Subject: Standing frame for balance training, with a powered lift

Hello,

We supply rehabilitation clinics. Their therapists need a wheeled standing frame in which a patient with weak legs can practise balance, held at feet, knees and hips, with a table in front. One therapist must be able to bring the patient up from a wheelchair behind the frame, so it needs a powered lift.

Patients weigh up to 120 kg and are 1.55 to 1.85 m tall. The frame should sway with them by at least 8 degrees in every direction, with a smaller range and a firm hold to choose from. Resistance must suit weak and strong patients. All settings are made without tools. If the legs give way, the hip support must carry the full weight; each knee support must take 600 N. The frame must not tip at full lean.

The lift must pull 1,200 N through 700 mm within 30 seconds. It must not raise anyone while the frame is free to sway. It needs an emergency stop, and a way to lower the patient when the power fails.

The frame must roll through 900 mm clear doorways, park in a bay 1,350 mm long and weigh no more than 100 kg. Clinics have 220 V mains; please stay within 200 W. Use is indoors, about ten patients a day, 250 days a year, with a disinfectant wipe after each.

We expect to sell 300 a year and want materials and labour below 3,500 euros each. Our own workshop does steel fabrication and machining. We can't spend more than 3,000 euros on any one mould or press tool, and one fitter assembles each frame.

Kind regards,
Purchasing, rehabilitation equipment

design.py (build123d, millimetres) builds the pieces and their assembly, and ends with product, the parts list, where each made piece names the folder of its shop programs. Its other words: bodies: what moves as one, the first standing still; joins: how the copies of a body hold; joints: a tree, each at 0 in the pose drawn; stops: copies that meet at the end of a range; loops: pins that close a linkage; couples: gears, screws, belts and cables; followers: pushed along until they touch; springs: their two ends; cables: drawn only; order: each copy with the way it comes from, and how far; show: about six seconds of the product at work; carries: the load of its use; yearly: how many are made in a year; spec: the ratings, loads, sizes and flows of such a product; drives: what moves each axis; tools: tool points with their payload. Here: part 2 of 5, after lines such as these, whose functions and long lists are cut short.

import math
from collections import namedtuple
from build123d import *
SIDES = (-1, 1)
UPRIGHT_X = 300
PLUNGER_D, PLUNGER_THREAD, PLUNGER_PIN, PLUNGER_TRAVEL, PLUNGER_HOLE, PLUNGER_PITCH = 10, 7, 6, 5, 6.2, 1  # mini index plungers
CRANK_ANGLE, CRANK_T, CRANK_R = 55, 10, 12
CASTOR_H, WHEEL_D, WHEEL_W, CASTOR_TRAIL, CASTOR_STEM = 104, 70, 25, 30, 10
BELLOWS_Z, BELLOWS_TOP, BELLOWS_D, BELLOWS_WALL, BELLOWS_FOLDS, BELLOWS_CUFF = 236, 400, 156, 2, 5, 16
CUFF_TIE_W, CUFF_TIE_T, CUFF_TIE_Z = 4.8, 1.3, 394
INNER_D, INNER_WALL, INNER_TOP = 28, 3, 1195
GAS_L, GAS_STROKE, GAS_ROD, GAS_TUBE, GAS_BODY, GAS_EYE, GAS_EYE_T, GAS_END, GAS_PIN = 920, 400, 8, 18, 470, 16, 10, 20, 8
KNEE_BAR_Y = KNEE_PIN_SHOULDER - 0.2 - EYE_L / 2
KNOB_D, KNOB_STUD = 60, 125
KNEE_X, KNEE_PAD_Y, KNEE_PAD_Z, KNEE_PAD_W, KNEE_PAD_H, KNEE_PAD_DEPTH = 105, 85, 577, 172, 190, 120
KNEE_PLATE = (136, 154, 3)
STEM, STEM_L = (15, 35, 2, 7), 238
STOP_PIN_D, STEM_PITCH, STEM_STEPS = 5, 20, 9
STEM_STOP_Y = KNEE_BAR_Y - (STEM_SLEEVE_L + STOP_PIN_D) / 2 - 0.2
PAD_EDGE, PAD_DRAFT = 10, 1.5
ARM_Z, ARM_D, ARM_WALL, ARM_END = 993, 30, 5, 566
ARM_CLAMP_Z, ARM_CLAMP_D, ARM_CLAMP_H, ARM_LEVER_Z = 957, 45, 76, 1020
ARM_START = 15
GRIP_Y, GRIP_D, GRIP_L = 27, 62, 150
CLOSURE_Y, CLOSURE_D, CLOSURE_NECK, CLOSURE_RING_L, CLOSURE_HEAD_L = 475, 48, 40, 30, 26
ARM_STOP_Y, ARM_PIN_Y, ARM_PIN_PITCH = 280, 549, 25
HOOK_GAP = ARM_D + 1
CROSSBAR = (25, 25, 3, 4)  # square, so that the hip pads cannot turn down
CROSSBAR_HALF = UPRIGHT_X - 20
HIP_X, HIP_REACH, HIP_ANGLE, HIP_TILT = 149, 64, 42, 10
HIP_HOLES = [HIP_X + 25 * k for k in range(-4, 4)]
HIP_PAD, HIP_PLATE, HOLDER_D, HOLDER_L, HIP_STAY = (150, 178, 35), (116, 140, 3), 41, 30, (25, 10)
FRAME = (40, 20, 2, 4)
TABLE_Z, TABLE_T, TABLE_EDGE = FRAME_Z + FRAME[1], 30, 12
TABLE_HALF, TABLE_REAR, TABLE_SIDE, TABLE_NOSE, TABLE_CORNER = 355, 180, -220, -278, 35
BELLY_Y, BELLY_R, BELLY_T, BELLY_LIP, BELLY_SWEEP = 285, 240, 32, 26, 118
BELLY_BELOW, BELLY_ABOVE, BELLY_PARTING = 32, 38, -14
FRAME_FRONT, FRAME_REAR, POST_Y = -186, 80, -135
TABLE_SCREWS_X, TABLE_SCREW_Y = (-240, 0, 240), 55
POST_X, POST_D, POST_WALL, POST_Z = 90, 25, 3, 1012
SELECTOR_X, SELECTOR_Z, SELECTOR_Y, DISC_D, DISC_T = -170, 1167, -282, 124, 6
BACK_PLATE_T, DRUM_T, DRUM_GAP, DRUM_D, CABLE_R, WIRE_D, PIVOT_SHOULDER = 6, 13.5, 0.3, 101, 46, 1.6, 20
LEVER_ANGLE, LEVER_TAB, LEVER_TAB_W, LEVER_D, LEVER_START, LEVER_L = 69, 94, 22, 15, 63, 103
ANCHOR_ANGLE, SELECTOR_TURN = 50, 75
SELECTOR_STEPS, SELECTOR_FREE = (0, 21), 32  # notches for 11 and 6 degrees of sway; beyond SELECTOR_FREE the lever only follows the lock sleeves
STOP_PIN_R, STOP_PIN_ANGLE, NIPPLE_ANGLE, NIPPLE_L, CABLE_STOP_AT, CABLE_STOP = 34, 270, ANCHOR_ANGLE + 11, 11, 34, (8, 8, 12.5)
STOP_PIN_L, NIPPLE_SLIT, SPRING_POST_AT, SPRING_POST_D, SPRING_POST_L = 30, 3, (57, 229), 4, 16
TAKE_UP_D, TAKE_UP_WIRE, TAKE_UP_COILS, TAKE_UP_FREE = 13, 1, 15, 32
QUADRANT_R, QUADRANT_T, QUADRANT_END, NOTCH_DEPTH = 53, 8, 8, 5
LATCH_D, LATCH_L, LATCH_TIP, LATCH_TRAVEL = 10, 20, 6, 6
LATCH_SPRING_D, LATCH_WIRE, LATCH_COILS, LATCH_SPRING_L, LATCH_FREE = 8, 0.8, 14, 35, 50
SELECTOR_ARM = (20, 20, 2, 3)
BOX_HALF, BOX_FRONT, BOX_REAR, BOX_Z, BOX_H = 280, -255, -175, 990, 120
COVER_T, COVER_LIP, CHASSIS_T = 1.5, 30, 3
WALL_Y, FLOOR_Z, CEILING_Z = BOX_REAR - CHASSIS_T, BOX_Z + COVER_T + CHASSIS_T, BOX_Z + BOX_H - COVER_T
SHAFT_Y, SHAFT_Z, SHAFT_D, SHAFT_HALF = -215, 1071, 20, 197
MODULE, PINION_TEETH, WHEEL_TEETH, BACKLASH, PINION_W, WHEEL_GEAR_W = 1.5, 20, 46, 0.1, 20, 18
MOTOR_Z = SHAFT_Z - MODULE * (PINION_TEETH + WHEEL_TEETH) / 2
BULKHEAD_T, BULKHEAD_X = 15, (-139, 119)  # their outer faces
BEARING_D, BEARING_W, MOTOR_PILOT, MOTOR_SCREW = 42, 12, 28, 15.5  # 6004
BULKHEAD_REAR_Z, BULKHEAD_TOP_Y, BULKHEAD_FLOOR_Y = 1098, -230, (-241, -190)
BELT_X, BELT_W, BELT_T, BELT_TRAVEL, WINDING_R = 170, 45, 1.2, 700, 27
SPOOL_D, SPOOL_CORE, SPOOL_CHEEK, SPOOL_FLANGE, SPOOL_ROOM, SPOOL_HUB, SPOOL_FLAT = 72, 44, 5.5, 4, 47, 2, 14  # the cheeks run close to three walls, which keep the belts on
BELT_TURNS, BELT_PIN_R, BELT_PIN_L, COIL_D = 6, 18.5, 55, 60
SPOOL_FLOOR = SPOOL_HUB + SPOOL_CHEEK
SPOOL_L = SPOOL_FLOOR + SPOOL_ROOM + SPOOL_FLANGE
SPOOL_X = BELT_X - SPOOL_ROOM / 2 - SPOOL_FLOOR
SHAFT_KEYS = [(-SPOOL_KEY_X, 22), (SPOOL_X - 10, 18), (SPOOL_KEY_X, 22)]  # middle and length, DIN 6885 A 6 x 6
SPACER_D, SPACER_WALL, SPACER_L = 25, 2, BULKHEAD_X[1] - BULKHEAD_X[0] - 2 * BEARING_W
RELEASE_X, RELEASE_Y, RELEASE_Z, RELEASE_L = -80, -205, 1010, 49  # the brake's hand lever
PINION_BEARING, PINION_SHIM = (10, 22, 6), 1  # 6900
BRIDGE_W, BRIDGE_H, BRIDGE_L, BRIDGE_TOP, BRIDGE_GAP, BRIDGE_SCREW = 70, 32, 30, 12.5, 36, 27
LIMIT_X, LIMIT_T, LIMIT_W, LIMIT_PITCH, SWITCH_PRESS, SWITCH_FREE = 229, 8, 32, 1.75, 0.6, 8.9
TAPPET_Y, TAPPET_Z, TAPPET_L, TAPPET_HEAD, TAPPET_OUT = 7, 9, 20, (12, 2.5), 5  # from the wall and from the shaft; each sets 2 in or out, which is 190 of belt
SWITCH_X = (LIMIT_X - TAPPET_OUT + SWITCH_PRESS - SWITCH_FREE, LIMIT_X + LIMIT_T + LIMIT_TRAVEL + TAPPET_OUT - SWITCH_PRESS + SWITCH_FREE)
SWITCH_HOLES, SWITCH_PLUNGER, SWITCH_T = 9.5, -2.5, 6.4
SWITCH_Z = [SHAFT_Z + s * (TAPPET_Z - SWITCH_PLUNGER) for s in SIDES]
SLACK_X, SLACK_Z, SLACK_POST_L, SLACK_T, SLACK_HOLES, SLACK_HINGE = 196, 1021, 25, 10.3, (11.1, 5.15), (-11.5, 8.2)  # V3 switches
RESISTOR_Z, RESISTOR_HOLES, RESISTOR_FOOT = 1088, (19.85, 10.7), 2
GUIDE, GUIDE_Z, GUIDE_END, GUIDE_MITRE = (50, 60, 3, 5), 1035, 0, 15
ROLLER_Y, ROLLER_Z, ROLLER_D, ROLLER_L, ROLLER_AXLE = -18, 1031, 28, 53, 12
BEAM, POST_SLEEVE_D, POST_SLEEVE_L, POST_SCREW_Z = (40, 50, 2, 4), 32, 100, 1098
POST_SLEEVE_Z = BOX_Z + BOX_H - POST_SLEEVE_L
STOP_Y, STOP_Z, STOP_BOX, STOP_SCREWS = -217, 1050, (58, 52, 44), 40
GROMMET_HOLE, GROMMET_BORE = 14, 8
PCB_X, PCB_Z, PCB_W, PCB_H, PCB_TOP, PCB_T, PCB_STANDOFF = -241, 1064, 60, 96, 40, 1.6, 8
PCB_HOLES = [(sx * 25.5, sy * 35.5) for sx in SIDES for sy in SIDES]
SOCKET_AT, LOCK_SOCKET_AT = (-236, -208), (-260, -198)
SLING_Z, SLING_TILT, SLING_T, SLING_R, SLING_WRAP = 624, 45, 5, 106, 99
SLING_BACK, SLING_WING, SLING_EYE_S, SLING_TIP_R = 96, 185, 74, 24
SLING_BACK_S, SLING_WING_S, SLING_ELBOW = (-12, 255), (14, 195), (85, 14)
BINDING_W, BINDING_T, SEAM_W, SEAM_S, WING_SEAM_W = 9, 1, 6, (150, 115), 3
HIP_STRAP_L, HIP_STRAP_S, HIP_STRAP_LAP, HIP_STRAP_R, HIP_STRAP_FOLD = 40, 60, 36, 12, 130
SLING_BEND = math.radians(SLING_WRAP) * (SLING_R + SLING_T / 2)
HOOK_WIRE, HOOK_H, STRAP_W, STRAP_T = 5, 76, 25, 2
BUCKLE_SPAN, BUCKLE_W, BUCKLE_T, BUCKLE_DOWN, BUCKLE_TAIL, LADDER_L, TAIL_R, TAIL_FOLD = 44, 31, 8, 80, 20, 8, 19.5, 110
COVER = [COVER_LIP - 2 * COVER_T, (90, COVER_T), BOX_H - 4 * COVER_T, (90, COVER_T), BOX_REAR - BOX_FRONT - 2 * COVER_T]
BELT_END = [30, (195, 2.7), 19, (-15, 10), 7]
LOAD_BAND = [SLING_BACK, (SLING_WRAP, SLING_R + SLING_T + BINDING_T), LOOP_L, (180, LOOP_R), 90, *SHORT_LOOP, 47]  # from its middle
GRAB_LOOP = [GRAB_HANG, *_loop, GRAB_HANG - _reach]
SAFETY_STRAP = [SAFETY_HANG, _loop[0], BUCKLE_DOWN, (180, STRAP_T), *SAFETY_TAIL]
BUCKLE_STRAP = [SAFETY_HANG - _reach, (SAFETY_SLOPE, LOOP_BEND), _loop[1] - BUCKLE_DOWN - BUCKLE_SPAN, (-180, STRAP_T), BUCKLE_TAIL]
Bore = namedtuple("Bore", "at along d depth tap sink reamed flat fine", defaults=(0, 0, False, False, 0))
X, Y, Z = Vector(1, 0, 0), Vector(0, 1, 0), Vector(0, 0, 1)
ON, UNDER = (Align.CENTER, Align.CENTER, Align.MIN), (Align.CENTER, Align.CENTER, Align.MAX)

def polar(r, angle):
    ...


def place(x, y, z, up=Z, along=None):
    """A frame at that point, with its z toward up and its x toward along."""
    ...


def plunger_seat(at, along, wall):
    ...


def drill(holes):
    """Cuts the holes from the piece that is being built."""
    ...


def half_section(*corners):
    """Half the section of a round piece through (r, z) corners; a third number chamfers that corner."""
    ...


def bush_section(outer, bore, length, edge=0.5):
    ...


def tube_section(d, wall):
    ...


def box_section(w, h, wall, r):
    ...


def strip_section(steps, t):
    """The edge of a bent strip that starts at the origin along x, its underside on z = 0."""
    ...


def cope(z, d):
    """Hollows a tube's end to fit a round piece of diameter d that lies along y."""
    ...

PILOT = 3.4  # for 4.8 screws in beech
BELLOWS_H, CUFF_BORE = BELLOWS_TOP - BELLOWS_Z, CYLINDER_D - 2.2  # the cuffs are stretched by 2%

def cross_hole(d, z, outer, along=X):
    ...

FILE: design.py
KNEE_STEM_HOLES = [cross_hole(STOP_PIN_D, KNEE_PAD_Y - STEM_STOP_Y, STEM[0]),
                   *(Bore((-STEM[0] / 2, 0, KNEE_PAD_Y - KNEE_BAR_Y - k * STEM_PITCH), X, PLUNGER_HOLE, 4) for k in range(STEM_STEPS + 1))]


def make_knee_stem():
    """The depth plunger snaps into one of the holes in its side"""
    with BuildPart() as stem:
        extrude(box_section(*STEM), amount=STEM_L)
        drill(KNEE_STEM_HOLES)
    return stem.part


def pad_plate(w, h, t):
    with BuildPart() as plate:
        with BuildSketch():
            RectangleRounded(w, h, 12)
        extrude(amount=t)
    return plate.part


def plate_recess(w, h, t):
    with BuildSketch() as recess:
        RectangleRounded(w + 0.6, h + 0.6, 12.3)
    return recess.sketch


def make_knee_plate():
    return pad_plate(*KNEE_PLATE)


def make_knee_pad():
    """Self-skinned foam, with an upright trough for the knee; z runs from its plate to the rear."""
    with BuildPart() as pad:
        with BuildSketch():
            RectangleRounded(KNEE_PAD_W, KNEE_PAD_H, 16)
        extrude(amount=KNEE_PAD_DEPTH, taper=PAD_DRAFT)
        with BuildSketch(Plane.XZ) as trough:
            Polygon((-56, 30), (56, 30), (63, KNEE_PAD_DEPTH + 1), (-63, KNEE_PAD_DEPTH + 1), align=None)
            fillet(trough.vertices().group_by(Axis.Y)[0], 50)
        extrude(amount=KNEE_PAD_H, both=True, mode=Mode.SUBTRACT)
        fillet(pad.edges().group_by(Axis.Z)[0], PAD_EDGE)
        fillet(pad.faces().group_by(Axis.Z)[-1].edges(), 5)
        extrude(plate_recess(*KNEE_PLATE), amount=KNEE_PLATE[2], taper=2, mode=Mode.SUBTRACT)
    return pad.part


# ---------------------------------------------------------------- Pelvic support

ARM_CLAMP_HOLES = [Bore((ARM_CLAMP_D / 2, 0, ARM_LEVER_Z - ARM_CLAMP_Z), -X, 8, 14, tap=12)]


def make_arm_clamp():
    with BuildPart() as clamp:
        revolve(bush_section(ARM_CLAMP_D, INNER_D + 0.3, ARM_CLAMP_H, 1), Axis.Z)
        drill(ARM_CLAMP_HOLES)
    return clamp.part


PELVIC_ARM_HOLES = [cross_hole(STOP_PIN_D, ARM_STOP_Y, ARM_D, Y), *(cross_hole(6.2, ARM_PIN_Y - k * ARM_PIN_PITCH, ARM_D, Y) for k in range(9))]


def make_pelvic_arm():
    """z = 0 on the upright's axis."""
    with BuildPart() as arm:
        extrude(Pos(0, 0, ARM_START) * tube_section(ARM_D, ARM_WALL), amount=ARM_END - ARM_START)
        cope(0, ARM_CLAMP_D)
        drill(PELVIC_ARM_HOLES)
    return arm.part


GRIP_WALL = (GRIP_D - ARM_D) / 2 + 0.5  # stretched by 3%


def make_arm_grip():
    with BuildPart() as grip:
        extrude(tube_section(GRIP_D, GRIP_WALL), amount=GRIP_L)
    return grip.part


CLOSURE_GROOVE = -CLOSURE_RING_L - 0.4  # for DIN 471 40 x 1.75
CLOSURE_NOSE = CLOSURE_GROOVE - 5
CLOSURE_BUSH_HOLES = [Bore((CLOSURE_D / 2, 0, CLOSURE_HEAD_L / 2), -X, 8, 16, tap=14)]


def make_closure_bush():
    """Clamps on the arm; the closure turns on its neck, and presses on its shoulder. Only the left one has a circlip."""
    bore, neck = ARM_D / 2 + 0.2, CLOSURE_NECK / 2 - 0.12
    with BuildPart() as bush:
        revolve(half_section((bore, CLOSURE_NOSE, 1.5), (neck, CLOSURE_NOSE, 0.5), (neck, CLOSURE_GROOVE - 1.85), (18.75, CLOSURE_GROOVE - 1.85), (18.75, CLOSURE_GROOVE), (neck, CLOSURE_GROOVE),
                             (neck, 0), (CLOSURE_D / 2, 0, 1), (CLOSURE_D / 2, CLOSURE_HEAD_L, 2), (bore, CLOSURE_HEAD_L, 0.5)), Axis.Z)
        drill(CLOSURE_BUSH_HOLES)
    return bush.part


def make_closure_ring():
    with BuildPart() as ring:
        revolve(bush_section(CLOSURE_D, CLOSURE_NECK, CLOSURE_RING_L, 0.8), Axis.Z)
    return ring.part


def make_closure_hook():
    """A ring whose gap lets the arm through but not the bush. With the right bush drawn back, the closure swings up about the left arm for entry"""
    with BuildPart() as hook:
        add(make_closure_ring())
        Box(HOOK_GAP, CLOSURE_D, CLOSURE_RING_L, align=(Align.CENTER, Align.MIN, Align.MIN), mode=Mode.SUBTRACT)
    return hook.part


CROSSBAR_HOLES = [Bore((0, CROSSBAR[1] / 2, s * x), -Y, PLUNGER_HOLE, CROSSBAR[2] + 2) for s in SIDES for x in HIP_HOLES]


def make_crossbar():
    """Each hip plunger snaps into one of the holes in its back"""
    with BuildPart() as bar:
        extrude(box_section(*CROSSBAR), amount=CROSSBAR_HALF, both=True)
        for end in SIDES:
            cope(end * UPRIGHT_X, CLOSURE_D)
        drill(CROSSBAR_HOLES)
    return bar.part


HOLDER_BORE = (CROSSBAR[0] + 0.3, CROSSBAR[1] + 0.3, 2)
HIP_HOLDER_HOLES = [plunger_seat((HOLDER_D / 2, 0, HOLDER_L / 2), -X, (HOLDER_D - CROSSBAR[0]) / 2)]


def make_hip_holder():
    with BuildPart() as holder:
        revolve(bush_section(HOLDER_D, CROSSBAR[0], HOLDER_L), Axis.Z)
        with BuildSketch():
            RectangleRounded(*HOLDER_BORE)
        extrude(amount=HOLDER_L, mode=Mode.SUBTRACT)
        drill(HIP_HOLDER_HOLES)
    return holder.part


def make_hip_stay():
    """z = 0 on the crossbar's axis; its far end is mitred to the pad's angle."""
    with BuildPart() as stay:
        with BuildSketch(Plane.XY.offset(HOLDER_D / 2)):
            RectangleRounded(*HIP_STAY, 1)
        extrude(amount=HIP_REACH)
        split(bisect_by=Plane((0, 0, HIP_REACH), z_dir=(-math.sin(math.radians(HIP_ANGLE)), 0, math.cos(math.radians(HIP_ANGLE)))), keep=Keep.BOTTOM)
    return stay.part


def make_hip_plate():
    return pad_plate(*HIP_PLATE)


def make_hip_pad():
    with BuildPart() as pad:
        with BuildSketch():
            RectangleRounded(*HIP_PAD[:2], 26)
        extrude(amount=HIP_PAD[2], taper=PAD_DRAFT)
        fillet(pad.edges().group_by(Axis.Z)[-1], 18)
        fillet(pad.edges().group_by(Axis.Z)[0], PAD_EDGE)
        extrude(plate_recess(*HIP_PLATE), amount=HIP_PLATE[2], taper=2, mode=Mode.SUBTRACT)
    return pad.part


# ---------------------------------------------------------------- Table and selector

def table_screw_holes(*places):
    """The head passes the lower wall and bears on the upper one."""
    return [hole for z in places for hole in (cross_hole(5.5, z, FRAME[1], Y), Bore((0, -FRAME[1] / 2, z), Y, 12, 4))]


FRAME_SIDE_HOLES = table_screw_holes(TABLE_SCREW_Y)


def make_frame_side():
    with BuildPart() as side:
        extrude(Pos(0, 0, FRAME_FRONT) * box_section(*FRAME), amount=FRAME_REAR - FRAME_FRONT)
        drill(FRAME_SIDE_HOLES)
    return side.part


FRAME_CROSS_HALF = UPRIGHT_X - FRAME[0] / 2
FRAME_CROSS_HOLES = [*table_screw_holes(*TABLE_SCREWS_X), *(cross_hole(POST_D, s * POST_X, FRAME[1], Y) for s in SIDES)]


def make_frame_cross():
    with BuildPart() as cross:
        extrude(box_section(*FRAME), amount=FRAME_CROSS_HALF, both=True)
        drill(FRAME_CROSS_HOLES)
    return cross.part


POST_L = TABLE_Z - 1 - POST_Z  # through the frame, and welded to both its walls
LIFTER_POST_HOLES = [cross_hole(6.5, POST_SCREW_Z - POST_Z, POST_D, Y)]


def make_lifter_post():
    with BuildPart() as post:
        extrude(tube_section(POST_D, POST_WALL), amount=POST_L)
        drill(LIFTER_POST_HOLES)
    return post.part


TABLE_SCREWS = [*((x, POST_Y) for x in TABLE_SCREWS_X), *((s * UPRIGHT_X, TABLE_SCREW_Y) for s in SIDES)]
TABLE_HOLES = [Bore((x, y, 0), Z, PILOT, 21) for x, y in TABLE_SCREWS]


def table_outline():
    with BuildSketch() as outline:
        with BuildLine():
            Polyline((-TABLE_HALF, TABLE_SIDE), (-TABLE_HALF, TABLE_REAR), (TABLE_HALF, TABLE_REAR), (TABLE_HALF, TABLE_SIDE))
            ThreePointArc((TABLE_HALF, TABLE_SIDE), (0, TABLE_NOSE), (-TABLE_HALF, TABLE_SIDE))
        make_face()
        with Locations((0, BELLY_Y)):
            Circle(BELLY_R, mode=Mode.SUBTRACT)
        fillet(outline.vertices().filter_by(lambda v: abs(v.X) > 1), TABLE_CORNER)
    return outline.sketch


def make_table():
    with BuildPart() as table:
        extrude(table_outline(), amount=TABLE_T, dir=Z)
        fillet(table.edges().filter_by(Axis.Z, reverse=True), TABLE_EDGE)
        drill(TABLE_HOLES)
    return table.part


def make_belly_pad():
    """Self-skinned foam round the table's cut-out, with a lip under it; z = 0 at the table's underside."""
    inner, lip = BELLY_R - BELLY_T, BELLY_R + BELLY_LIP
    with BuildPart() as pad:
        with BuildSketch(Plane.XZ.rotated((0, 0, -BELLY_SWEEP / 2))) as section:
            Polygon((inner + 1, -BELLY_BELOW), (lip - 1, -BELLY_BELOW), (lip, BELLY_PARTING), (lip - 0.5, 0), (BELLY_R, 0), (BELLY_R - 0.6, BELLY_ABOVE), (inner + 2, BELLY_ABOVE), (inner, BELLY_PARTING), align=None)
            rows = section.vertices().group_by(Axis.Y)
            fillet(rows[0] + rows[-1], 13)
        revolve(axis=Axis.Z, revolution_arc=BELLY_SWEEP)
        for end in SIDES:
            with BuildSketch(Plane.XY.offset(-BELLY_BELOW).rotated((0, 0, end * BELLY_SWEEP / 2))):
                with Locations(((inner + lip) / 2, 0)):
                    Rectangle(lip - inner + 10, 56)
                with Locations((inner + 24, -end * 30)):
                    Ellipse(44, 29, mode=Mode.SUBTRACT)
            extrude(amount=BELLY_BELOW + BELLY_ABOVE, mode=Mode.SUBTRACT)
    return pad.part


SELECTOR_ARM_L = POST_Y + FRAME[0] / 2 - SELECTOR_Y


def make_selector_arm():
    with BuildPart() as arm:
        extrude(box_section(*SELECTOR_ARM), amount=SELECTOR_ARM_L)
    return arm.part


# The selector's pieces are drawn as seen from the front, z toward the viewer.
BACK_PLATE_HOLES = [Bore((0, 0, BACK_PLATE_T), -Z, 8, BACK_PLATE_T + 6, tap=BACK_PLATE_T + 4), Bore((*polar(*SPRING_POST_AT), 0), Z, SPRING_POST_D, BACK_PLATE_T + 2)]


def make_back_plate():
    with BuildPart() as plate:
        with BuildSketch():
            Circle(DISC_D / 2)
            SlotArc(Edge.make_circle(STOP_PIN_R, start_angle=STOP_PIN_ANGLE, end_angle=STOP_PIN_ANGLE + SELECTOR_TURN), 6.4, mode=Mode.SUBTRACT)
        extrude(amount=BACK_PLATE_T)
        drill(BACK_PLATE_HOLES)
    return plate.part


def make_quadrant():
    """The lever's bolt drops into one of two notches. It needs none for locked, where the sleeves' own springs hold them home"""
    first, last = LEVER_ANGLE - QUADRANT_END, LEVER_ANGLE + SELECTOR_TURN + QUADRANT_END
    with BuildSketch() as relief:
        Polygon((0, 0), polar(2 * DISC_D, LEVER_ANGLE + SELECTOR_FREE), polar(2 * DISC_D, last - QUADRANT_END / 2), align=None)
        Circle(DISC_D / 2 - NOTCH_DEPTH, mode=Mode.SUBTRACT)
    with BuildPart() as quadrant:
        with BuildSketch():
            Polygon((0, 0), polar(2 * DISC_D, first), polar(2 * DISC_D, last), align=None)
            Circle(DISC_D / 2, mode=Mode.INTERSECT)
            Circle(QUADRANT_R, mode=Mode.SUBTRACT)
            with Locations([Rot(0, 0, LEVER_ANGLE + turn) * Pos(DISC_D / 2, 0) for turn in SELECTOR_STEPS]):
                RectangleRounded(2 * NOTCH_DEPTH, LATCH_TIP + 0.5, 0.5, mode=Mode.SUBTRACT)
            add(relief.sketch, mode=Mode.SUBTRACT)
        extrude(amount=QUADRANT_T)
    return quadrant.part


CABLE_STOP_HOLES = [Bore((CABLE_STOP[0] / 2, 0, DRUM_GAP + DRUM_T / 2), -X, d, depth) for d, depth in ((5.2, 4), (2.2, CABLE_STOP[0] + 1))]


def make_cable_stop():
    with BuildPart() as stop:
        Box(*CABLE_STOP, align=ON)
        drill(CABLE_STOP_HOLES)
    return stop.part


ANCHORS = [polar(CABLE_R, ANCHOR_ANGLE + a) for a in (0, 180)]
NIPPLES = [polar(CABLE_R, NIPPLE_ANGLE + a) for a in (0, 180)]
CABLE_DRUM_HOLES = [*(Bore((x, y, DRUM_T), -Z, 5, DRUM_T + 4, tap=DRUM_T + 2) for x, y in ANCHORS), *(Bore((x, y, DRUM_T), -Z, 6.2, NIPPLE_L + 0.3) for x, y in NIPPLES),
                    Bore((*polar(STOP_PIN_R, STOP_PIN_ANGLE), 0), Z, 6, DRUM_T + 2)]


def make_cable_drum():
    """Winds both lock wires; their nipples lie in holes that the disc covers, and a slit lets each wire down into the groove"""
    rim, root, low, high = DRUM_D / 2, CABLE_R - WIRE_D / 2, DRUM_T / 2 - 1.5, DRUM_T / 2 + 1.5
    with BuildPart() as drum:
        revolve(half_section((5.015, 0, 0.3), (rim, 0, 0.5), (rim, low), (root, low), (root, high), (rim, high), (rim, DRUM_T, 0.5), (5.015, DRUM_T, 0.3)), Axis.Z)
        with BuildSketch(Plane.XY.offset(DRUM_T)):
            with PolarLocations(CABLE_R, 2, NIPPLE_ANGLE):
                Rectangle(DRUM_D / 2, NIPPLE_SLIT, align=(Align.MIN, Align.CENTER))
        extrude(amount=-DRUM_T / 2, mode=Mode.SUBTRACT)
        drill(CABLE_DRUM_HOLES)
    return drum.part


def make_selector_disc():
    with BuildPart() as disc:
        with BuildSketch() as plan:
            Circle(DISC_D / 2)
            Rectangle(LEVER_TAB, LEVER_TAB_W, rotation=LEVER_ANGLE, align=(Align.MIN, Align.CENTER))
            fillet(plan.vertices().filter_by(lambda v: v.Y > DISC_D / 4), 3)
            Circle(10.3 / 2, mode=Mode.SUBTRACT)
            with Locations(ANCHORS):
                Circle(5.5 / 2, mode=Mode.SUBTRACT)
        extrude(amount=DISC_T)
    return disc.part


LATCH_ROOF = LATCH_L + LATCH_SPRING_L
SELECTOR_LEVER_HOLES = [Bore((0, 0, LEVER_L), -Z, 6.5, LEVER_L - LATCH_ROOF + 1), Bore((0, 0, 0), Z, LATCH_D + 0.1, LATCH_L + LATCH_TRAVEL, flat=True),
                        Bore((0, 0, 0), Z, LATCH_SPRING_D + 0.5, LATCH_ROOF, flat=True)]


def make_selector_lever():
    """Hollow for the sprung bolt, which a pull on the ball draws out of the quadrant"""
    with BuildPart() as lever:
        revolve(half_section((0, 0), (LEVER_D / 2, 0, 1), (LEVER_D / 2, LEVER_L - 16), (5, LEVER_L), (0, LEVER_L)), Axis.Z)
        drill(SELECTOR_LEVER_HOLES)
    return lever.part


LATCH_BOLT_HOLES = [Bore((0, 0, LATCH_L), -Z, 6, 14, tap=11)]


def make_latch_bolt():
    """z = 0 at the lever's foot."""
    body, tip = LATCH_D / 2 - 0.05, DISC_D / 2 - NOTCH_DEPTH + 0.4 - LEVER_START
    with BuildPart() as bolt:
        revolve(half_section((0, tip), (LATCH_TIP / 2, tip, 0.5), (LATCH_TIP / 2, 0), (body, 0, 0.3), (body, LATCH_L, 0.2), (0, LATCH_L)), Axis.Z)
        drill(LATCH_BOLT_HOLES)
    return bolt.part


def make_latch_spring():
    with BuildPart() as spring:
        extrude(tube_section(LATCH_SPRING_D, LATCH_WIRE), amount=LATCH_SPRING_L)
    return spring.part


TAKE_UP_WAY = Vector(polar(STOP_PIN_R, STOP_PIN_ANGLE)) - Vector(polar(*SPRING_POST_AT))
TAKE_UP_L = TAKE_UP_WAY.length - (SPRING_POST_D + 6) / 2


def make_take_up_spring():
    """Hooked on the post and the stop pin; it keeps the wires taut in the drum's groove against the lever's weight"""
    with BuildPart() as spring:
        extrude(tube_section(TAKE_UP_D, TAKE_UP_WIRE), amount=TAKE_UP_L)
    return spring.part


# ---------------------------------------------------------------- Lifter

# The chassis is drawn in the lifter's own axes: z = 0 at the box's underside, y = 0 at its back.
CHASSIS_R = CHASSIS_T
CHASSIS_DEPTH = BOX_REAR - BOX_FRONT - COVER_T - 0.5
CHASSIS_LOW, CHASSIS_TOP = COVER_T, BOX_H - COVER_T - 0.5
CHASSIS_BEND = CHASSIS_R + CHASSIS_T
BULKHEAD_MID = [x - s * BULKHEAD_T / 2 for x, s in zip(BULKHEAD_X, SIDES)]
SWITCH_SCREWS = [(x, z + e * SWITCH_HOLES / 2) for x, z in zip(SWITCH_X, SWITCH_Z) for e in SIDES]
SLACK_SCREWS = [(s * (SLACK_X + e * SLACK_HOLES[0]), SLACK_Z + e * SLACK_HOLES[1]) for s in SIDES for e in SIDES]
RESISTOR_SCREWS = [(s * RESISTOR_HOLES[0], RESISTOR_Z + s * RESISTOR_HOLES[1]) for s in SIDES]
# Middle and size: the belts pass their windows 4.5 clear at the sides and at least 5 above and below, whether the spools are full or empty.
CHASSIS_WINDOWS = [*((s * BELT_X, 1043, BELT_W + 9, 22) for s in SIDES), (RELEASE_X, RELEASE_Z, 16, 12)]
CHASSIS_BACK_CUTS = [*((x, BULKHEAD_REAR_Z, 5.5) for x in BULKHEAD_MID), *((PCB_X + x, PCB_Z + z, 4.2) for x, z in PCB_HOLES)]
CHASSIS_FLOOR_CUTS = [*((x, y, 5.5) for x in BULKHEAD_MID for y in BULKHEAD_FLOOR_Y), (*SOCKET_AT, 16.2), (*LOCK_SOCKET_AT, 12.2)]
CHASSIS_END_CUTS = [*((STOP_Y + s * STOP_SCREWS / 2, STOP_Z, 4.5) for s in SIDES), (STOP_Y, STOP_Z, GROMMET_HOLE)]
CHASSIS_HOLES = [Bore((x, 0, z - BOX_Z), -Y, d, CHASSIS_T + 2, tap=CHASSIS_T + 1) for d, places in ((2, SWITCH_SCREWS), (3, SLACK_SCREWS + RESISTOR_SCREWS)) for x, z in places]


def make_chassis():
    flat, straight = BOX_HALF - CHASSIS_BEND, CHASSIS_DEPTH - CHASSIS_BEND
    wall_low = CHASSIS_LOW + CHASSIS_BEND
    with BuildPart() as chassis:
        extrude(place(0, 0, CHASSIS_TOP, -Y, -Z) * strip_section([CHASSIS_TOP - wall_low, (90, CHASSIS_R), straight], CHASSIS_T), amount=flat - 1, both=True)
        for s in SIDES:
            extrude(place(s * (flat - 1), 0, (CHASSIS_TOP + wall_low + 1) / 2, -Y, s * X) * strip_section([1, (90, CHASSIS_R), straight], CHASSIS_T), amount=(CHASSIS_TOP - wall_low - 1) / 2, both=True)
        with BuildSketch(Plane.XZ):
            for x, z, w, h in CHASSIS_WINDOWS:
                with Locations((x, z - BOX_Z)):
                    RectangleRounded(w, h, 3)
            for x, z, d in CHASSIS_BACK_CUTS:
                with Locations((x, z - BOX_Z)):
                    Circle(d / 2)
        extrude(amount=CHASSIS_T, mode=Mode.SUBTRACT)
        for x, y, d in CHASSIS_FLOOR_CUTS:
            with Locations((x, y - BOX_REAR, CHASSIS_LOW)):
                Cylinder(d / 2, CHASSIS_T, align=ON, mode=Mode.SUBTRACT)
        for y, z, d in CHASSIS_END_CUTS:
            with Locations(place(-BOX_HALF, y - BOX_REAR, z - BOX_Z, X)):
                Cylinder(d / 2, CHASSIS_T, align=ON, mode=Mode.SUBTRACT)
        drill(CHASSIS_HOLES)
    return chassis.part


COVER_LIP_Y = BOX_FRONT + COVER_LIP
COVER_CUTS = [(x, y, z) for x in BULKHEAD_MID for y, z in ((BULKHEAD_FLOOR_Y[0], 0), (BULKHEAD_TOP_Y, BOX_H - COVER_T))]


def make_lifter_cover():
    """x runs from the lip's edge to the front, y along the box."""
    with BuildPart() as cover:
        extrude(strip_section(COVER, COVER_T), amount=BOX_HALF, both=True)
        with Locations([(COVER_LIP_Y - y, x, z) for x, y, z in COVER_CUTS]):
            Cylinder(5.5 / 2, COVER_T, align=ON, mode=Mode.SUBTRACT)
    return cover.part


GUIDE_L = GUIDE_END - BOX_REAR
BELT_GUIDE_HOLES = [Bore((ROLLER_Z - GUIDE_Z, -GUIDE[1] / 2, ROLLER_Y - BOX_REAR), Y, 8.5, GUIDE[1] + 2)]


def make_belt_guide():
    with BuildPart() as guide:
        extrude(box_section(*GUIDE), amount=GUIDE_L + 20)
        split(bisect_by=Plane((0, 0, GUIDE_L), z_dir=(-math.sin(math.radians(GUIDE_MITRE)), 0, math.cos(math.radians(GUIDE_MITRE)))), keep=Keep.BOTTOM)
        drill(BELT_GUIDE_HOLES)
    return guide.part


BEAM_HALF, BEAM_BORE = BELT_X - GUIDE[1] / 2, POST_SLEEVE_D + 0.2


def make_lifter_beam():
    with BuildPart() as beam:
        extrude(box_section(*BEAM), amount=BEAM_HALF, both=True)
        with Locations([place(0, 0, s * POST_X, X) for s in SIDES]):
            Cylinder(BEAM_BORE / 2, BEAM[0], mode=Mode.SUBTRACT)
    return beam.part


POST_SLEEVE_HOLES = [cross_hole(6.5, POST_SCREW_Z - POST_SLEEVE_Z, POST_SLEEVE_D, Y)]


def make_post_sleeve():
    with BuildPart() as sleeve:
        revolve(bush_section(POST_SLEEVE_D, POST_D + 0.6, POST_SLEEVE_L), Axis.Z)
        drill(POST_SLEEVE_HOLES)
    return sleeve.part


def make_guide_roller():
    with BuildPart() as roller:
        revolve(bush_section(ROLLER_D, ROLLER_AXLE + 0.2, ROLLER_L), Axis.Z)
    return roller.part


ROLLER_AXLE_L = GUIDE[1] - 2 * GUIDE[2]


def make_roller_axle():
    """Clamped between the guide's walls by a screw that goes through it"""
    with BuildPart() as axle:
        revolve(bush_section(ROLLER_AXLE, 8.2, ROLLER_AXLE_L, 0.3), Axis.Z)
    return axle.part


def bulkhead_outline(side):
    """Seen from outside, about the bearing; one corner clears the chassis' bend and one lets the switch leads by."""
    front, rear, low, high = side * (BOX_FRONT + COVER_T + 0.5 - SHAFT_Y), side * (WALL_Y - SHAFT_Y), FLOOR_Z - SHAFT_Z, CEILING_Z - SHAFT_Z
    corners = [(front, low), (rear - side * 4, low), (rear, low + 4), (rear, high), (front + side * 14, high), (front, high - 14)]
    with BuildSketch() as outline:
        Polygon(*corners[::side], align=None)
    return outline.sketch


MOTOR_SCREWS = [(sx * MOTOR_SCREW, MOTOR_Z - SHAFT_Z + sy * MOTOR_SCREW) for sx in SIDES for sy in SIDES]
BEARING_SEAT, BEARING_RELIEF = BEARING_D - 0.02, 36  # N7 seat of a 6004


def bulkhead_holes(side):
    edges = [((WALL_Y, BULKHEAD_REAR_Z), -side * X), ((BULKHEAD_TOP_Y, CEILING_Z), -Y), *(((y, FLOOR_Z), Y) for y in BULKHEAD_FLOOR_Y)]
    holes = [Bore((side * (y - SHAFT_Y), z - SHAFT_Z, -BULKHEAD_T / 2), way, 5, 15, tap=12) for (y, z), way in edges]
    motor = [*(Bore((x, y, 0), -Z, 5.5, BULKHEAD_T + 1, sink=11.3) for x, y in MOTOR_SCREWS),
             *(Bore((s * BRIDGE_SCREW, MOTOR_Z - SHAFT_Z, 0), -Z, 6, BULKHEAD_T + 4, tap=BULKHEAD_T + 2) for s in SIDES)]
    return holes + motor * (side > 0)


def bulkhead(side):
    with BuildPart() as wall:
        extrude(bulkhead_outline(side), amount=-BULKHEAD_T)
        Cylinder(BEARING_SEAT / 2, BEARING_W, align=UNDER, mode=Mode.SUBTRACT)
        Cone(BEARING_SEAT / 2, BEARING_SEAT / 2 + 0.5, 0.5, align=UNDER, mode=Mode.SUBTRACT)
        Cylinder(BEARING_RELIEF / 2, BULKHEAD_T, align=UNDER, mode=Mode.SUBTRACT)
        with Locations((0, MOTOR_Z - SHAFT_Z)):
            Cylinder(MOTOR_PILOT / 2, BULKHEAD_T, align=UNDER, mode=Mode.SUBTRACT)  # the motor's pilot on the right, the way for the leads on the left
        drill(bulkhead_holes(side))
    return wall.part


def make_bearing_bulkhead():
    return bulkhead(-1)


def make_motor_bulkhead():
    return bulkhead(1)


KEY_W, KEY_DEPTH = 6, 3.5
WINDER_SHAFT_HOLES = [Bore((0, 0, s * SHAFT_HALF), -s * Z, 12, 30, tap=24) for s in SIDES]


def make_winder_shaft():
    """Ground bar, 20 h6."""
    with BuildPart() as shaft:
        Cylinder(SHAFT_D / 2, 2 * SHAFT_HALF)
        with BuildSketch(Plane((SHAFT_D / 2, 0, 0), x_dir=Z, z_dir=X)):
            for middle, length in SHAFT_KEYS:
                with Locations((middle, 0)):
                    SlotOverall(length, KEY_W)
        extrude(amount=-KEY_DEPTH, mode=Mode.SUBTRACT)
        drill(WINDER_SHAFT_HOLES)
    return shaft.part


def make_bearing_spacer():
    """Lies between the bearings' inner rings, so that the end bolt and nut clamp the whole stack and no ball"""
    with BuildPart() as spacer:
        revolve(bush_section(SPACER_D, SPACER_D - 2 * SPACER_WALL, SPACER_L, 0.3), Axis.Z)
    return spacer.part


HUB_KEYWAY, PINION_BORE, PINION_KEYWAY = (KEY_W, 12.8), 14, (5, 9.3)  # DIN 6885: width, and top from the axis


def keyway(width, top, length):
    Box(top, width, length, align=(Align.MIN, Align.CENTER, Align.MIN), mode=Mode.SUBTRACT)


BELT_PIN_Z = SPOOL_L - BELT_PIN_L - 0.2  # shut in by the shaft's washer
SPOOL_HOLES = [Bore((-BELT_PIN_R, 0, SPOOL_FLOOR), -Z, 5.1, SPOOL_FLOOR - BELT_PIN_Z + 0.1)]


def make_spool():
    bore, core, rim, floor = SHAFT_D / 2 + 0.01, SPOOL_CORE / 2, SPOOL_D / 2, SPOOL_FLOOR
    with BuildPart() as spool:
        revolve(half_section((bore, 0, 0.5), (13, 0), (13, SPOOL_HUB), (rim, SPOOL_HUB, 0.5), (rim, floor), (core, floor), (core, floor + SPOOL_ROOM, 0.5), (bore, floor + SPOOL_ROOM, 0.5)), Axis.Z)
        keyway(*HUB_KEYWAY, SPOOL_L)
        with Locations((-SPOOL_FLAT, 0, floor)):
            Box(core, SPOOL_D, SPOOL_ROOM, align=(Align.MAX, Align.CENTER, Align.MIN), mode=Mode.SUBTRACT)  # room for the belt's loop
        drill(SPOOL_HOLES)
    return spool.part


def make_spool_flange():
    with BuildPart() as flange:
        with BuildSketch():
            Circle(SPOOL_D / 2)
            Circle(SHAFT_D / 2 + 0.15, mode=Mode.SUBTRACT)
            with Locations((-BELT_PIN_R, 0)):
                Circle(5.3 / 2, mode=Mode.SUBTRACT)
        extrude(amount=SPOOL_FLANGE)
    return flange.part


def gear_outline(teeth):
    """Involute teeth of 20 degrees, the first on x."""
    pitch = MODULE * teeth / 2
    base, root, tip = pitch * math.cos(math.radians(20)), pitch - 1.25 * MODULE, pitch + MODULE
    involute = lambda r: math.degrees(math.sqrt(r * r - base * base) / base - math.acos(base / r))
    half = math.degrees((math.pi * MODULE / 2 - BACKLASH) / (2 * pitch)) + involute(pitch)
    start = max(base, root)
    flank = [(r, half - involute(r)) for r in (start, (2 * start + tip) / 3, tip)]
    with BuildSketch() as outline:
        with BuildLine():
            for k in range(teeth):
                middle = k * 360 / teeth
                for s in SIDES:
                    ThreePointArc([polar(r, middle + s * a) for r, a in flank])
                    if root < start:
                        Line(polar(root, middle + s * flank[0][1]), polar(start, middle + s * flank[0][1]))
                RadiusArc(polar(tip, middle - flank[-1][1]), polar(tip, middle + flank[-1][1]), -tip)
                RadiusArc(polar(root, middle + flank[0][1]), polar(root, middle + 360 / teeth - flank[0][1]), -root)
        make_face()
    return outline.sketch


GEAR_HUB = SPOOL_X - BULKHEAD_X[1] - WHEEL_GEAR_W

def make_winder_gear():
    with BuildPart() as gear:
        extrude(Pos(0, 0, GEAR_HUB) * gear_outline(WHEEL_TEETH), amount=WHEEL_GEAR_W, dir=Z)
        Cylinder(13.5, GEAR_HUB, align=ON)
        Cylinder(SHAFT_D / 2 + 0.01, GEAR_HUB + WHEEL_GEAR_W, align=ON, mode=Mode.SUBTRACT)
        keyway(*HUB_KEYWAY, GEAR_HUB + WHEEL_GEAR_W)
    return gear.part


def make_pinion():
    with BuildPart() as pinion:
        extrude(gear_outline(PINION_TEETH), amount=PINION_W, dir=Z)
        Cylinder(PINION_BORE / 2 + 0.01, PINION_W, align=ON, mode=Mode.SUBTRACT)
        keyway(*PINION_KEYWAY, PINION_W)
    return pinion.part


BRIDGE_ROOM = 1 + PINION_W + PINION_SHIM
BRIDGE_SEAT, BRIDGE_RELIEF = PINION_BEARING[1] - 0.02, 19  # N7 seat of a 6900
PINION_BRIDGE_HOLES = [Bore((s * BRIDGE_SCREW, 0, 0), Z, 6.6, BRIDGE_L + 1) for s in SIDES]


def make_pinion_bridge():
    """Stands over the pinion on the motor bulkhead, and centres itself on the shaft before its screws are tightened

    Its bearing takes 740 of the 1110 N on the teeth; the gearbox is left with 370 N at its flange, and 450 N at the driver's limit."""
    with BuildPart() as bridge:
        with Locations((0, BRIDGE_TOP - BRIDGE_H / 2)):
            Box(BRIDGE_W, BRIDGE_H, BRIDGE_L, align=ON)
            Box(BRIDGE_GAP, BRIDGE_H, BRIDGE_ROOM, align=ON, mode=Mode.SUBTRACT)
        with Locations((0, 0, BRIDGE_ROOM)):
            Cylinder(BRIDGE_SEAT / 2, PINION_BEARING[2], align=ON, mode=Mode.SUBTRACT)
            Cone(BRIDGE_SEAT / 2 + 0.5, BRIDGE_SEAT / 2, 0.5, align=ON, mode=Mode.SUBTRACT)
        Cylinder(BRIDGE_RELIEF / 2, BRIDGE_L, align=ON, mode=Mode.SUBTRACT)
        drill(PINION_BRIDGE_HOLES)
    return bridge.part


TAPPETS = [(WALL_Y - TAPPET_Y - SHAFT_Y, s * TAPPET_Z) for s in SIDES]
LIMIT_CAM_HOLES = [Bore((0, 0, LIMIT_T), -Z, 12, LIMIT_T + 6, tap=LIMIT_T + 4), *(Bore((x, y, LIMIT_T), -Z, 3, LIMIT_T + 2, tap=LIMIT_T + 1) for x, y in TAPPETS)]


def make_limit_cam():
    """Travels on the shaft's threaded end; its tail slides on the back wall and carries a tappet for each switch.

    Each end of the lift is set by itself with the cover off: a turn of a tappet is 48 mm of belt, and its nut locks it."""
    reach = WALL_Y - SHAFT_Y - 0.3
    with BuildPart() as cam:
        with BuildSketch() as plan:
            Circle(LIMIT_W / 2)
            Rectangle(reach, LIMIT_W, align=(Align.MIN, Align.CENTER))
            fillet(plan.vertices().group_by(Axis.X)[-1], 1)
        extrude(amount=LIMIT_T)
        drill(LIMIT_CAM_HOLES)
    return cam.part


def make_relay_board():
    with BuildPart() as board:
        with BuildSketch():
            with Locations((0, PCB_TOP - PCB_H / 2)):
                Rectangle(PCB_W, PCB_H)
            with Locations(PCB_HOLES):
                Circle(3.2 / 2, mode=Mode.SUBTRACT)
        extrude(amount=PCB_T)
    return board.part


# ---------------------------------------------------------------- Sling

def sling_frame(side, l):
    """On the sling's outer face, l from its middle: x runs on along the band, z into the sling."""
    turn = SLING_WRAP * min((l - SLING_BACK) / SLING_BEND, 1)
    beyond = max(l - SLING_BACK - SLING_BEND, 0)
    return Pos(side * SLING_BACK, 0, SLING_R + SLING_T) * Rot(0, -side * turn, 0) * Pos(side * beyond, 0, -SLING_R - SLING_T)


def wing_outline(side):
    with BuildSketch() as wing:
        with Locations((side * SLING_WING, SLING_EYE_S)):
            Circle(SLING_TIP_R)
        Polygon(*[(side * l, s) for l, s in ((0, SLING_WING_S[0]), SLING_ELBOW, (0, SLING_WING_S[1]))][::side], align=None)
        make_hull()
    return wing.sketch


# Strips that run round the back, each as its edges s there and at the wings' roots: the binding at both edges, the seam between them, and the load band's backing.
BINDING_STRIPS = [[(s + low, s + low + width) for s in line] for line, low, width in (
    ((SLING_BACK_S[0], SLING_WING_S[0]), 0, BINDING_W), (SEAM_S, -SEAM_W / 2, SEAM_W), ((SLING_BACK_S[1], SLING_WING_S[1]), -BINDING_W, BINDING_W),
    ((SLING_EYE_S, SLING_EYE_S), -STRAP_W / 2, STRAP_W))]


def wing_binding(side):
    low, seam, high, _ = (root for _, root in BINDING_STRIPS)
    tip = SLING_WING - SLING_TIP_R
    panels = [[(0, low[1]), (SLING_ELBOW[0], low[1]), (tip, SLING_EYE_S - SLING_TIP_R), (tip, SLING_EYE_S + SEAM_W / 2), (0, seam[0])],
              [(0, seam[1]), (tip, SLING_EYE_S + 1.5 * SEAM_W), (tip, SLING_EYE_S + SLING_TIP_R), (0, high[0])]]
    with BuildSketch() as bare:
        for corners in panels:
            Polygon(*[(side * l, s) for l, s in corners][::side], align=None)
        with Locations((0, SLING_EYE_S)):
            Rectangle(2 * SLING_WING, STRAP_W, mode=Mode.SUBTRACT)
        with Locations((side * SLING_ELBOW[0], SLING_EYE_S)):
            Rectangle(WING_SEAM_W, 2 * SLING_WING_S[1], mode=Mode.SUBTRACT)
    with BuildSketch() as binding:
        add(wing_outline(side))
        add(bare.sketch, mode=Mode.SUBTRACT)
    return binding.sketch


def back_seam():
    """Runs up the middle of the back"""
    with BuildSketch() as seam:
        with Locations((0, sum(SLING_BACK_S) / 2)):
            Rectangle(SEAM_W, SLING_BACK_S[1] - SLING_BACK_S[0])
    return seam.sketch


def sling_layer(strips, wing, low, t):
    """A layer of cloth, that far in from the sling's outer face: strips round the back, and an outline on each wing."""
    with BuildPart() as layer:
        for back, root in strips:
            with Locations((0, sum(back) / 2, low)):
                Box(2 * SLING_BACK, back[1] - back[0], t, align=ON)
            for side in SIDES:
                sections = []
                for share in (k / 12 for k in range(13)):
                    near, far = (a + (b - a) * share for a, b in zip(back, root))
                    corners = [(0, near, low), (0, far, low), (0, far, low + t), (0, near, low + t)]
                    sections.append(sling_frame(side, SLING_BACK + SLING_BEND * share) * Face(Wire.make_polygon(corners)))
                loft(sections)
        for side in SIDES:
            frame = sling_frame(side, SLING_BACK + SLING_BEND) * Pos(0, 0, low)
            extrude(frame * wing(side), amount=t, dir=Plane(frame).z_dir)
    return layer.part


def make_sling():
    """Padded coated fabric; it lies between the user and the load band, which presses on it from outside, and carries no hook itself."""
    return sling_layer([(SLING_BACK_S, SLING_WING_S)], wing_outline, 0, SLING_T)


def make_sling_binding():
    """Black tape along the edges, over the seams and under the load band, and a patch at each tip; it is drawn on the outer face only"""
    with BuildPart() as binding:
        add(sling_layer(BINDING_STRIPS, wing_binding, -BINDING_T, BINDING_T))
        extrude(back_seam(), amount=-BINDING_T)
    return binding.part


def make_load_band():
    """One length of coated 10 kN polyester webbing in the cloth's colour, from hook to hook round the outside of the pad. Each end turns over the wing's tip
    and is bar-tacked through it into two loops; the inner one draws the hips 105 nearer, for a slim user"""
    with BuildPart() as band:
        extrude(strip_section(LOAD_BAND, STRAP_T), amount=STRAP_W / 2, both=True)
        mirror(about=Plane.YZ)
    return band.part


def webbing(steps, width, t):
    with BuildPart() as band:
        extrude(strip_section(steps, t), amount=width / 2, both=True)
    return band.part


_start, _corner = (sling_frame(-1, SLING_BACK + SLING_BEND + HIP_STRAP_L) * Pos(0, HIP_STRAP_S, SLING_T)).position, (HIP_STRAP_R + STRAP_T) * math.tan(math.radians(SLING_WRAP / 2))
_run = [HIP_STRAP_LAP, (SLING_WRAP, HIP_STRAP_R), -_start.X - (HIP_STRAP_LAP + _corner) * polar(1, SLING_WRAP)[0] - _corner - BUCKLE_SPAN / 2]
HIP_STRAP = [*_run, (180, STRAP_T), HIP_STRAP_FOLD, (-180, STRAP_T), HIP_STRAP_FOLD]
HIP_BUCKLE_STRAP = [*_run, (180, STRAP_T), BUCKLE_TAIL]


def make_hip_strap():
    """Sewn on the left wing; it buckles to the short strap on the right one and closes the sling round the hips. Its folded tail lets out 225."""
    return webbing(HIP_STRAP, STRAP_W, STRAP_T)


def make_hip_buckle_strap():
    return webbing(HIP_BUCKLE_STRAP, STRAP_W, STRAP_T)


def make_belt_end():
    return webbing(BELT_END, BELT_W, BELT_T)


def make_safety_strap():
    """Goes round a thigh and buckles to the short strap, so that the sling cannot ride up.

    It is drawn short, with its tail of 380 folded inside the loop; let out through the buckle's ladder lock, the loop grows from 430 to 760 round"""
    return webbing(SAFETY_STRAP, STRAP_W, STRAP_T)


def make_buckle_strap():
    return webbing(BUCKLE_STRAP, STRAP_W, STRAP_T)


def make_grab_loop():
    return webbing(GRAB_LOOP, STRAP_W, STRAP_T)


# ---------------------------------------------------------------- Bought parts

def hexagon(across):
    with BuildSketch() as section:
        RegularPolygon(across / 2, 6, major_radius=False)
    return section.sketch


def screw(d, length, head, socket=0):
    """A screw with that half section of head over z = 0."""
    top = max(z for _, z, *_ in head)
    with BuildPart() as body:
        revolve(half_section((0, -length), (d / 2, -length, min(0.12 * d, 0.6)), *head, (0, top)), Axis.Z)
        if socket:
            extrude(Pos(0, 0, top) * hexagon(socket), amount=-0.5 * socket, mode=Mode.SUBTRACT)
    return body.part


def make_cap_screw(d, length):
    head, key = {4: (7, 3), 6: (10, 5), 10: (16, 8)}[d]
    return screw(d, length, [(d / 2, 0), (head / 2, 0), (head / 2, d, d / 10)], key)


def make_button_screw(d, length):
    rim, high = {5: 4.75, 6: 5.25, 8: 7}[d], 0.55 * d
    return screw(d, length, [(d / 2, 0), (rim, 0), (rim, 0.08 * d), (0.8 * rim, 0.6 * high), (0.45 * rim, high)], min(d - 2, 5))


def make_pan_screw(d, length):
    head, high = {2: (4, 1.6), 3: (5.6, 2.4), 4: (8, 3.1)}[d]
    return screw(d, length, [(d / 2, 0), (head / 2, 0), (head / 2, 0.45 * high), (0.3 * head, high)], 0.6 * d)


def make_sunk_screw(d, length):
    return screw(d, length, [(d / 2, -0.62 * d), (1.12 * d, 0)], d - 2)


def make_tapping_screw(length):
    with BuildPart() as body:
        revolve(half_section((0, -length), (0.5, -length), (2.4, 3.8 - length), (2.4, 0), (4.55, 0), (4.55, 2.3), (3, 4), (0, 4)), Axis.Z)
        extrude(Pos(0, 0, 4) * hexagon(3), amount=-2, mode=Mode.SUBTRACT)
    return body.part


def make_small_tapping_screw():
    with BuildPart() as body:
        revolve(half_section((0, -13), (0.2, -13), (1.1, -11.2), (1.1, 0), (2.1, 0), (2.1, 1), (1.4, 1.8), (0, 1.8)), Axis.Z)
        extrude(Pos(0, 0, 1.8) * hexagon(1.3), amount=-0.9, mode=Mode.SUBTRACT)
    return body.part


def make_tappet():
    return screw(3, TAPPET_L, [(1.5, 0), (TAPPET_HEAD[0] / 2, 0, 0.3), (TAPPET_HEAD[0] / 2, TAPPET_HEAD[1], 0.3)])


def make_knurled_nut():
    with BuildPart() as nut:
        revolve(half_section((1.5, 0), (3, 0), (3, 3.9), (6, 3.9), (6, 6.9), (1.5, 6.9)), Axis.Z)
    return nut.part


def make_set_screw(d, length):
    return screw(d, length, [(d / 2, 0)], d / 2)


def make_rod(d, length):
    return screw(d, length, [(d / 2, 0)])


def make_hex_bolt(length):
    with BuildPart() as bolt:
        extrude(hexagon(18), amount=7.5)
        Cylinder(6, length, align=UNDER)
    return bolt.part


def make_nut(d, across, high):
    with BuildPart() as nut:
        extrude(hexagon(across), amount=high)
        Cylinder(d / 2, high, align=ON, mode=Mode.SUBTRACT)
    return nut.part


def make_lock_nut(d):
    across, body, high = {6: (10, 5.2, 7), 8: (13, 6.8, 9.2)}[d]
    with BuildPart() as nut:
        extrude(hexagon(across), amount=body)
        revolve(half_section((0, body), (0.47 * across, body), (0.4 * across, high), (0, high)), Axis.Z)
        Cylinder(d / 2, high, align=ON, mode=Mode.SUBTRACT)
    return nut.part


def make_washer(bore, outer, t):
    with BuildPart() as washer:
        extrude(tube_section(outer, (outer - bore) / 2), amount=t)
    return washer.part


def make_dowel(d, length):
    with BuildPart() as pin:
        revolve(half_section((0, 0), (d / 2, 0, d / 10), (d / 2, length, d / 10), (0, length)), Axis.Z)
    return pin.part


def make_spring_pin(d, length):
    with BuildPart() as pin:
        revolve(bush_section(d, 0.6 * d, length, 0.3), Axis.Z)
        Box(d, 0.1 * d, length, align=(Align.MIN, Align.CENTER, Align.MIN), mode=Mode.SUBTRACT)
    return pin.part


def make_circlip(groove, outer, t):
    with BuildPart() as clip:
        extrude(tube_section(outer, (outer - groove) / 2), amount=t)
        Box(outer, groove / 6, t, align=(Align.MIN, Align.CENTER, Align.MIN), mode=Mode.SUBTRACT)
    return clip.part


def make_key(width, length):
    with BuildPart() as key:
        with BuildSketch():
            SlotOverall(length, width)
        extrude(amount=width)
    return key.part


def make_wing_screw(length):
    with BuildPart() as wing:
        revolve(half_section((0, -length), (3, -length, 0.6), (3, 0), (6.5, 0), (5.5, 8), (0, 8)), Axis.Z)
        with BuildSketch(Plane.XZ):
            with Locations([(s * 10.5, 11) for s in SIDES]):
                Circle(6)
            Polygon((-5, 1), (5, 1), (13, 7), (6, 8), (-6, 8), (-13, 7), align=None)
        extrude(amount=1.65, both=True)
    return wing.part


def make_star_knob(length):
    with BuildPart() as knob:
        with BuildSketch(Plane.XY.offset(13)) as star:
            Circle(20)
            with PolarLocations(22.5, 7):
                Circle(6, mode=Mode.SUBTRACT)
            fillet(star.vertices(), 2.5)
        extrude(amount=12)
        revolve(half_section((0, 13), (20, 13), (20, 20), (13, 24), (0, 25)), Axis.Z, mode=Mode.INTERSECT)
        revolve(half_section((0, -length), (3, -length, 0.6), (3, 0), (7, 0), (7, 13), (0, 13)), Axis.Z)
    return knob.part


PLUNGER_HEX = 5


def make_plunger_body():
    """Its hexagon seats on z = 0."""
    with BuildPart() as body:
        extrude(hexagon(12), amount=PLUNGER_HEX)
        revolve(half_section((0, -PLUNGER_THREAD), (PLUNGER_D / 2, -PLUNGER_THREAD, 0.6), (PLUNGER_D / 2, 0), (0, 0)), Axis.Z)
        Cylinder(PLUNGER_PIN / 2 + 0.03, 3 * PLUNGER_THREAD, mode=Mode.SUBTRACT)
    return body.part


def make_plunger_pin():
    """Sprung out; pulled and turned a quarter, it stays back."""
    tip, pin, hub = -PLUNGER_THREAD - PLUNGER_TRAVEL, PLUNGER_PIN / 2, PLUNGER_HEX
    with BuildPart() as plunger:
        revolve(half_section((0, tip), (pin, tip, 0.5), (pin, hub), (6, hub), (6, hub + 7), (10.5, hub + 9), (10.5, hub + 14, 1), (0, hub + 14)), Axis.Z)
    return plunger.part


def gas_spring_eye():
    """Its spring pin lies along x and grips in it; its shoulder lies toward z."""
    with BuildPart() as eye:
        with BuildSketch(Plane.YZ):
            Circle(GAS_EYE / 2)
            Rectangle(0.8 * GAS_EYE, GAS_END, align=(Align.CENTER, Align.MIN))
            Circle(GAS_PIN / 2, mode=Mode.SUBTRACT)
        extrude(amount=GAS_EYE_T / 2, both=True)
    return eye.part


def make_gas_spring():
    bore, end = GAS_ROD / 2 + 0.1, GAS_END + GAS_BODY
    with BuildPart() as tube:
        revolve(half_section((0, GAS_END), (GAS_TUBE / 2, GAS_END, 0.5), (GAS_TUBE / 2, end, 2), (bore, end), (bore, GAS_END + 6), (0, GAS_END + 6)), Axis.Z)
        add(gas_spring_eye())
    return tube.part


def make_gas_spring_rod():
    with BuildPart() as rod:
        with Locations((0, 0, GAS_END)):
            Cylinder(GAS_ROD / 2, GAS_L - GAS_STROKE - 2 * GAS_END - 8, align=ON)
        add(gas_spring_eye())
    return rod.part


def make_necked_pin(d, length, neck):
    """A spring's hook lies in its neck, that far from the free end."""
    with BuildPart() as pin:
        revolve(half_section((0, 0), (d / 2, 0, d / 10), (d / 2, neck - 0.5), (d / 2 - 0.6, neck - 0.5), (d / 2 - 0.6, neck + 0.5), (d / 2, neck + 0.5), (d / 2, length, d / 10), (0, length)), Axis.Z)
    return pin.part


def make_cuff_tie():
    """Drawn tight, its tail cut off; the head lies toward x."""
    r = CUFF_BORE / 2 + BELLOWS_WALL - 0.2
    with BuildPart() as tie:
        extrude(tube_section(2 * (r + CUFF_TIE_T), CUFF_TIE_T), amount=CUFF_TIE_W / 2, both=True)
        with Locations((r, 0)):
            Box(5.6, 8, 7.9, align=(Align.MIN, Align.CENTER, Align.CENTER))
    return tie.part


LEVER_STUD = 25


def make_clamp_lever():
    """The arm points to x."""
    with BuildPart() as lever:
        for x, z, w, h in ((0, 22, 14, 11), (23, 27, 12, 9), (51, 38, 14, 10), (78, 43, 15, 9)):
            with BuildSketch(Plane((x, 0, z), x_dir=Y, z_dir=X)):
                Ellipse(w / 2, h / 2)
        loft()
        revolve(half_section((0, -LEVER_STUD), (4, -LEVER_STUD, 0.8), (4, 0), (8, 0, 0.5), (8, 8), (11, 8), (9.7, 31, 1.8), (0, 31)), Axis.Z)
    return lever.part


def make_round_knob():
    with BuildPart() as knob:
        with BuildSketch(Plane.XZ):
            with BuildLine():
                Polyline((0, 32), (0, -KNOB_STUD), (4, -KNOB_STUD), (5, 1 - KNOB_STUD), (5, 0), (11, 0), (12, 11), (KNOB_D / 2 - 5, 15))
                ThreePointArc((KNOB_D / 2 - 5, 15), (KNOB_D / 2, 21), (KNOB_D / 2 - 5, 27))
                RadiusArc((KNOB_D / 2 - 5, 27), (0, 32), -68)
            make_face()
        revolve(axis=Axis.Z)
    return knob.part


def make_ball_knob(bore):
    with BuildPart() as ball:
        with Locations((0, 0, 10)):
            Sphere(12.5)
        split(bisect_by=Plane.XY)
        Cylinder(bore / 2, 11, align=ON, mode=Mode.SUBTRACT)
    return ball.part


def make_detent_pin(grip):
    with BuildPart() as pin:
        revolve(half_section((0, -grip - 7), (3, -grip - 7, 1), (3, 0), (5, 0), (5, 2), (2.5, 3), (2.5, 9, 1), (0, 9)), Axis.Z)
        with Locations(place(0, -11.75, 6, Z)):
            Torus(11.75, 0.75)
    return pin.part


def make_castor_head():
    with BuildPart() as head:
        revolve(half_section((0, -19), (8.5, -19), (8.5, -17.4), (6, -17.4), (6, -14), (25, -14), (25, -8), (22, -3), (16, 0), (CASTOR_STEM / 2, 0), (CASTOR_STEM / 2, CRANK_T, 1), (0, CRANK_T)), Axis.Z)
    return head.part


AXLE_DROP = WHEEL_D / 2 - CASTOR_H


def make_castor_fork():
    top, half, t = -14.2, WHEEL_W + 5, 2.5
    with BuildPart() as fork:
        with BuildSketch(Plane.XZ):
            Polygon((-22, top), (-19, top - 16), (CASTOR_TRAIL - 8, AXLE_DROP - 7), (CASTOR_TRAIL + 8, AXLE_DROP - 7), (CASTOR_TRAIL + 12, top - 16), (52, top - 10), (52, top), align=None)
        extrude(amount=half, both=True)
        fillet(fork.edges().group_by(Axis.Z)[-1].filter_by(Axis.X), 5)
        with Locations((0, 0, top - 3)):
            Box(200, 2 * (half - t), 100, align=UNDER, mode=Mode.SUBTRACT)
        with BuildSketch(Plane.XZ):
            Polygon((48, top - 3), (62, top - 14), (68, top - 24), (70, top - 23), (65, top - 8), (72, top + 3), (90, top + 4), (90, top + 9), (60, top + 8), (48, top), align=None)
        extrude(amount=half - 6, both=True)
        with Locations(place(CASTOR_TRAIL, 0, AXLE_DROP, Y)):
            Cylinder(6.5, 2 * half + 5)
            Cylinder(6.5, 2 * (half - t), mode=Mode.SUBTRACT)
            Cylinder(4, 2 * half)
        with Locations(place(44, 0, top - 7.5, Y)):
            Cylinder(3.5, 2 * half + 3)  # the pedal's rivet
        Cylinder(6.1, 20, align=UNDER, mode=Mode.SUBTRACT)
    return fork.part


def make_castor_wheels():
    half = WHEEL_W + 2
    right = [(8, 0), (8, 2), (WHEEL_D / 2 - 3, 2), (WHEEL_D / 2, 6), (WHEEL_D / 2, half - 4), (WHEEL_D / 2 - 3, half), (27, half), (26, half - 2), (21, half - 2), (20.5, half - 1), (19, half - 1), (18.5, half - 2), (12, half - 2), (10, half + 0.3), (4.1, half + 0.3)]
    with BuildPart() as wheels:
        revolve(half_section(*right[1:], *[(r, -z) for r, z in right[:0:-1]]), Axis.Z)
    return wheels.part
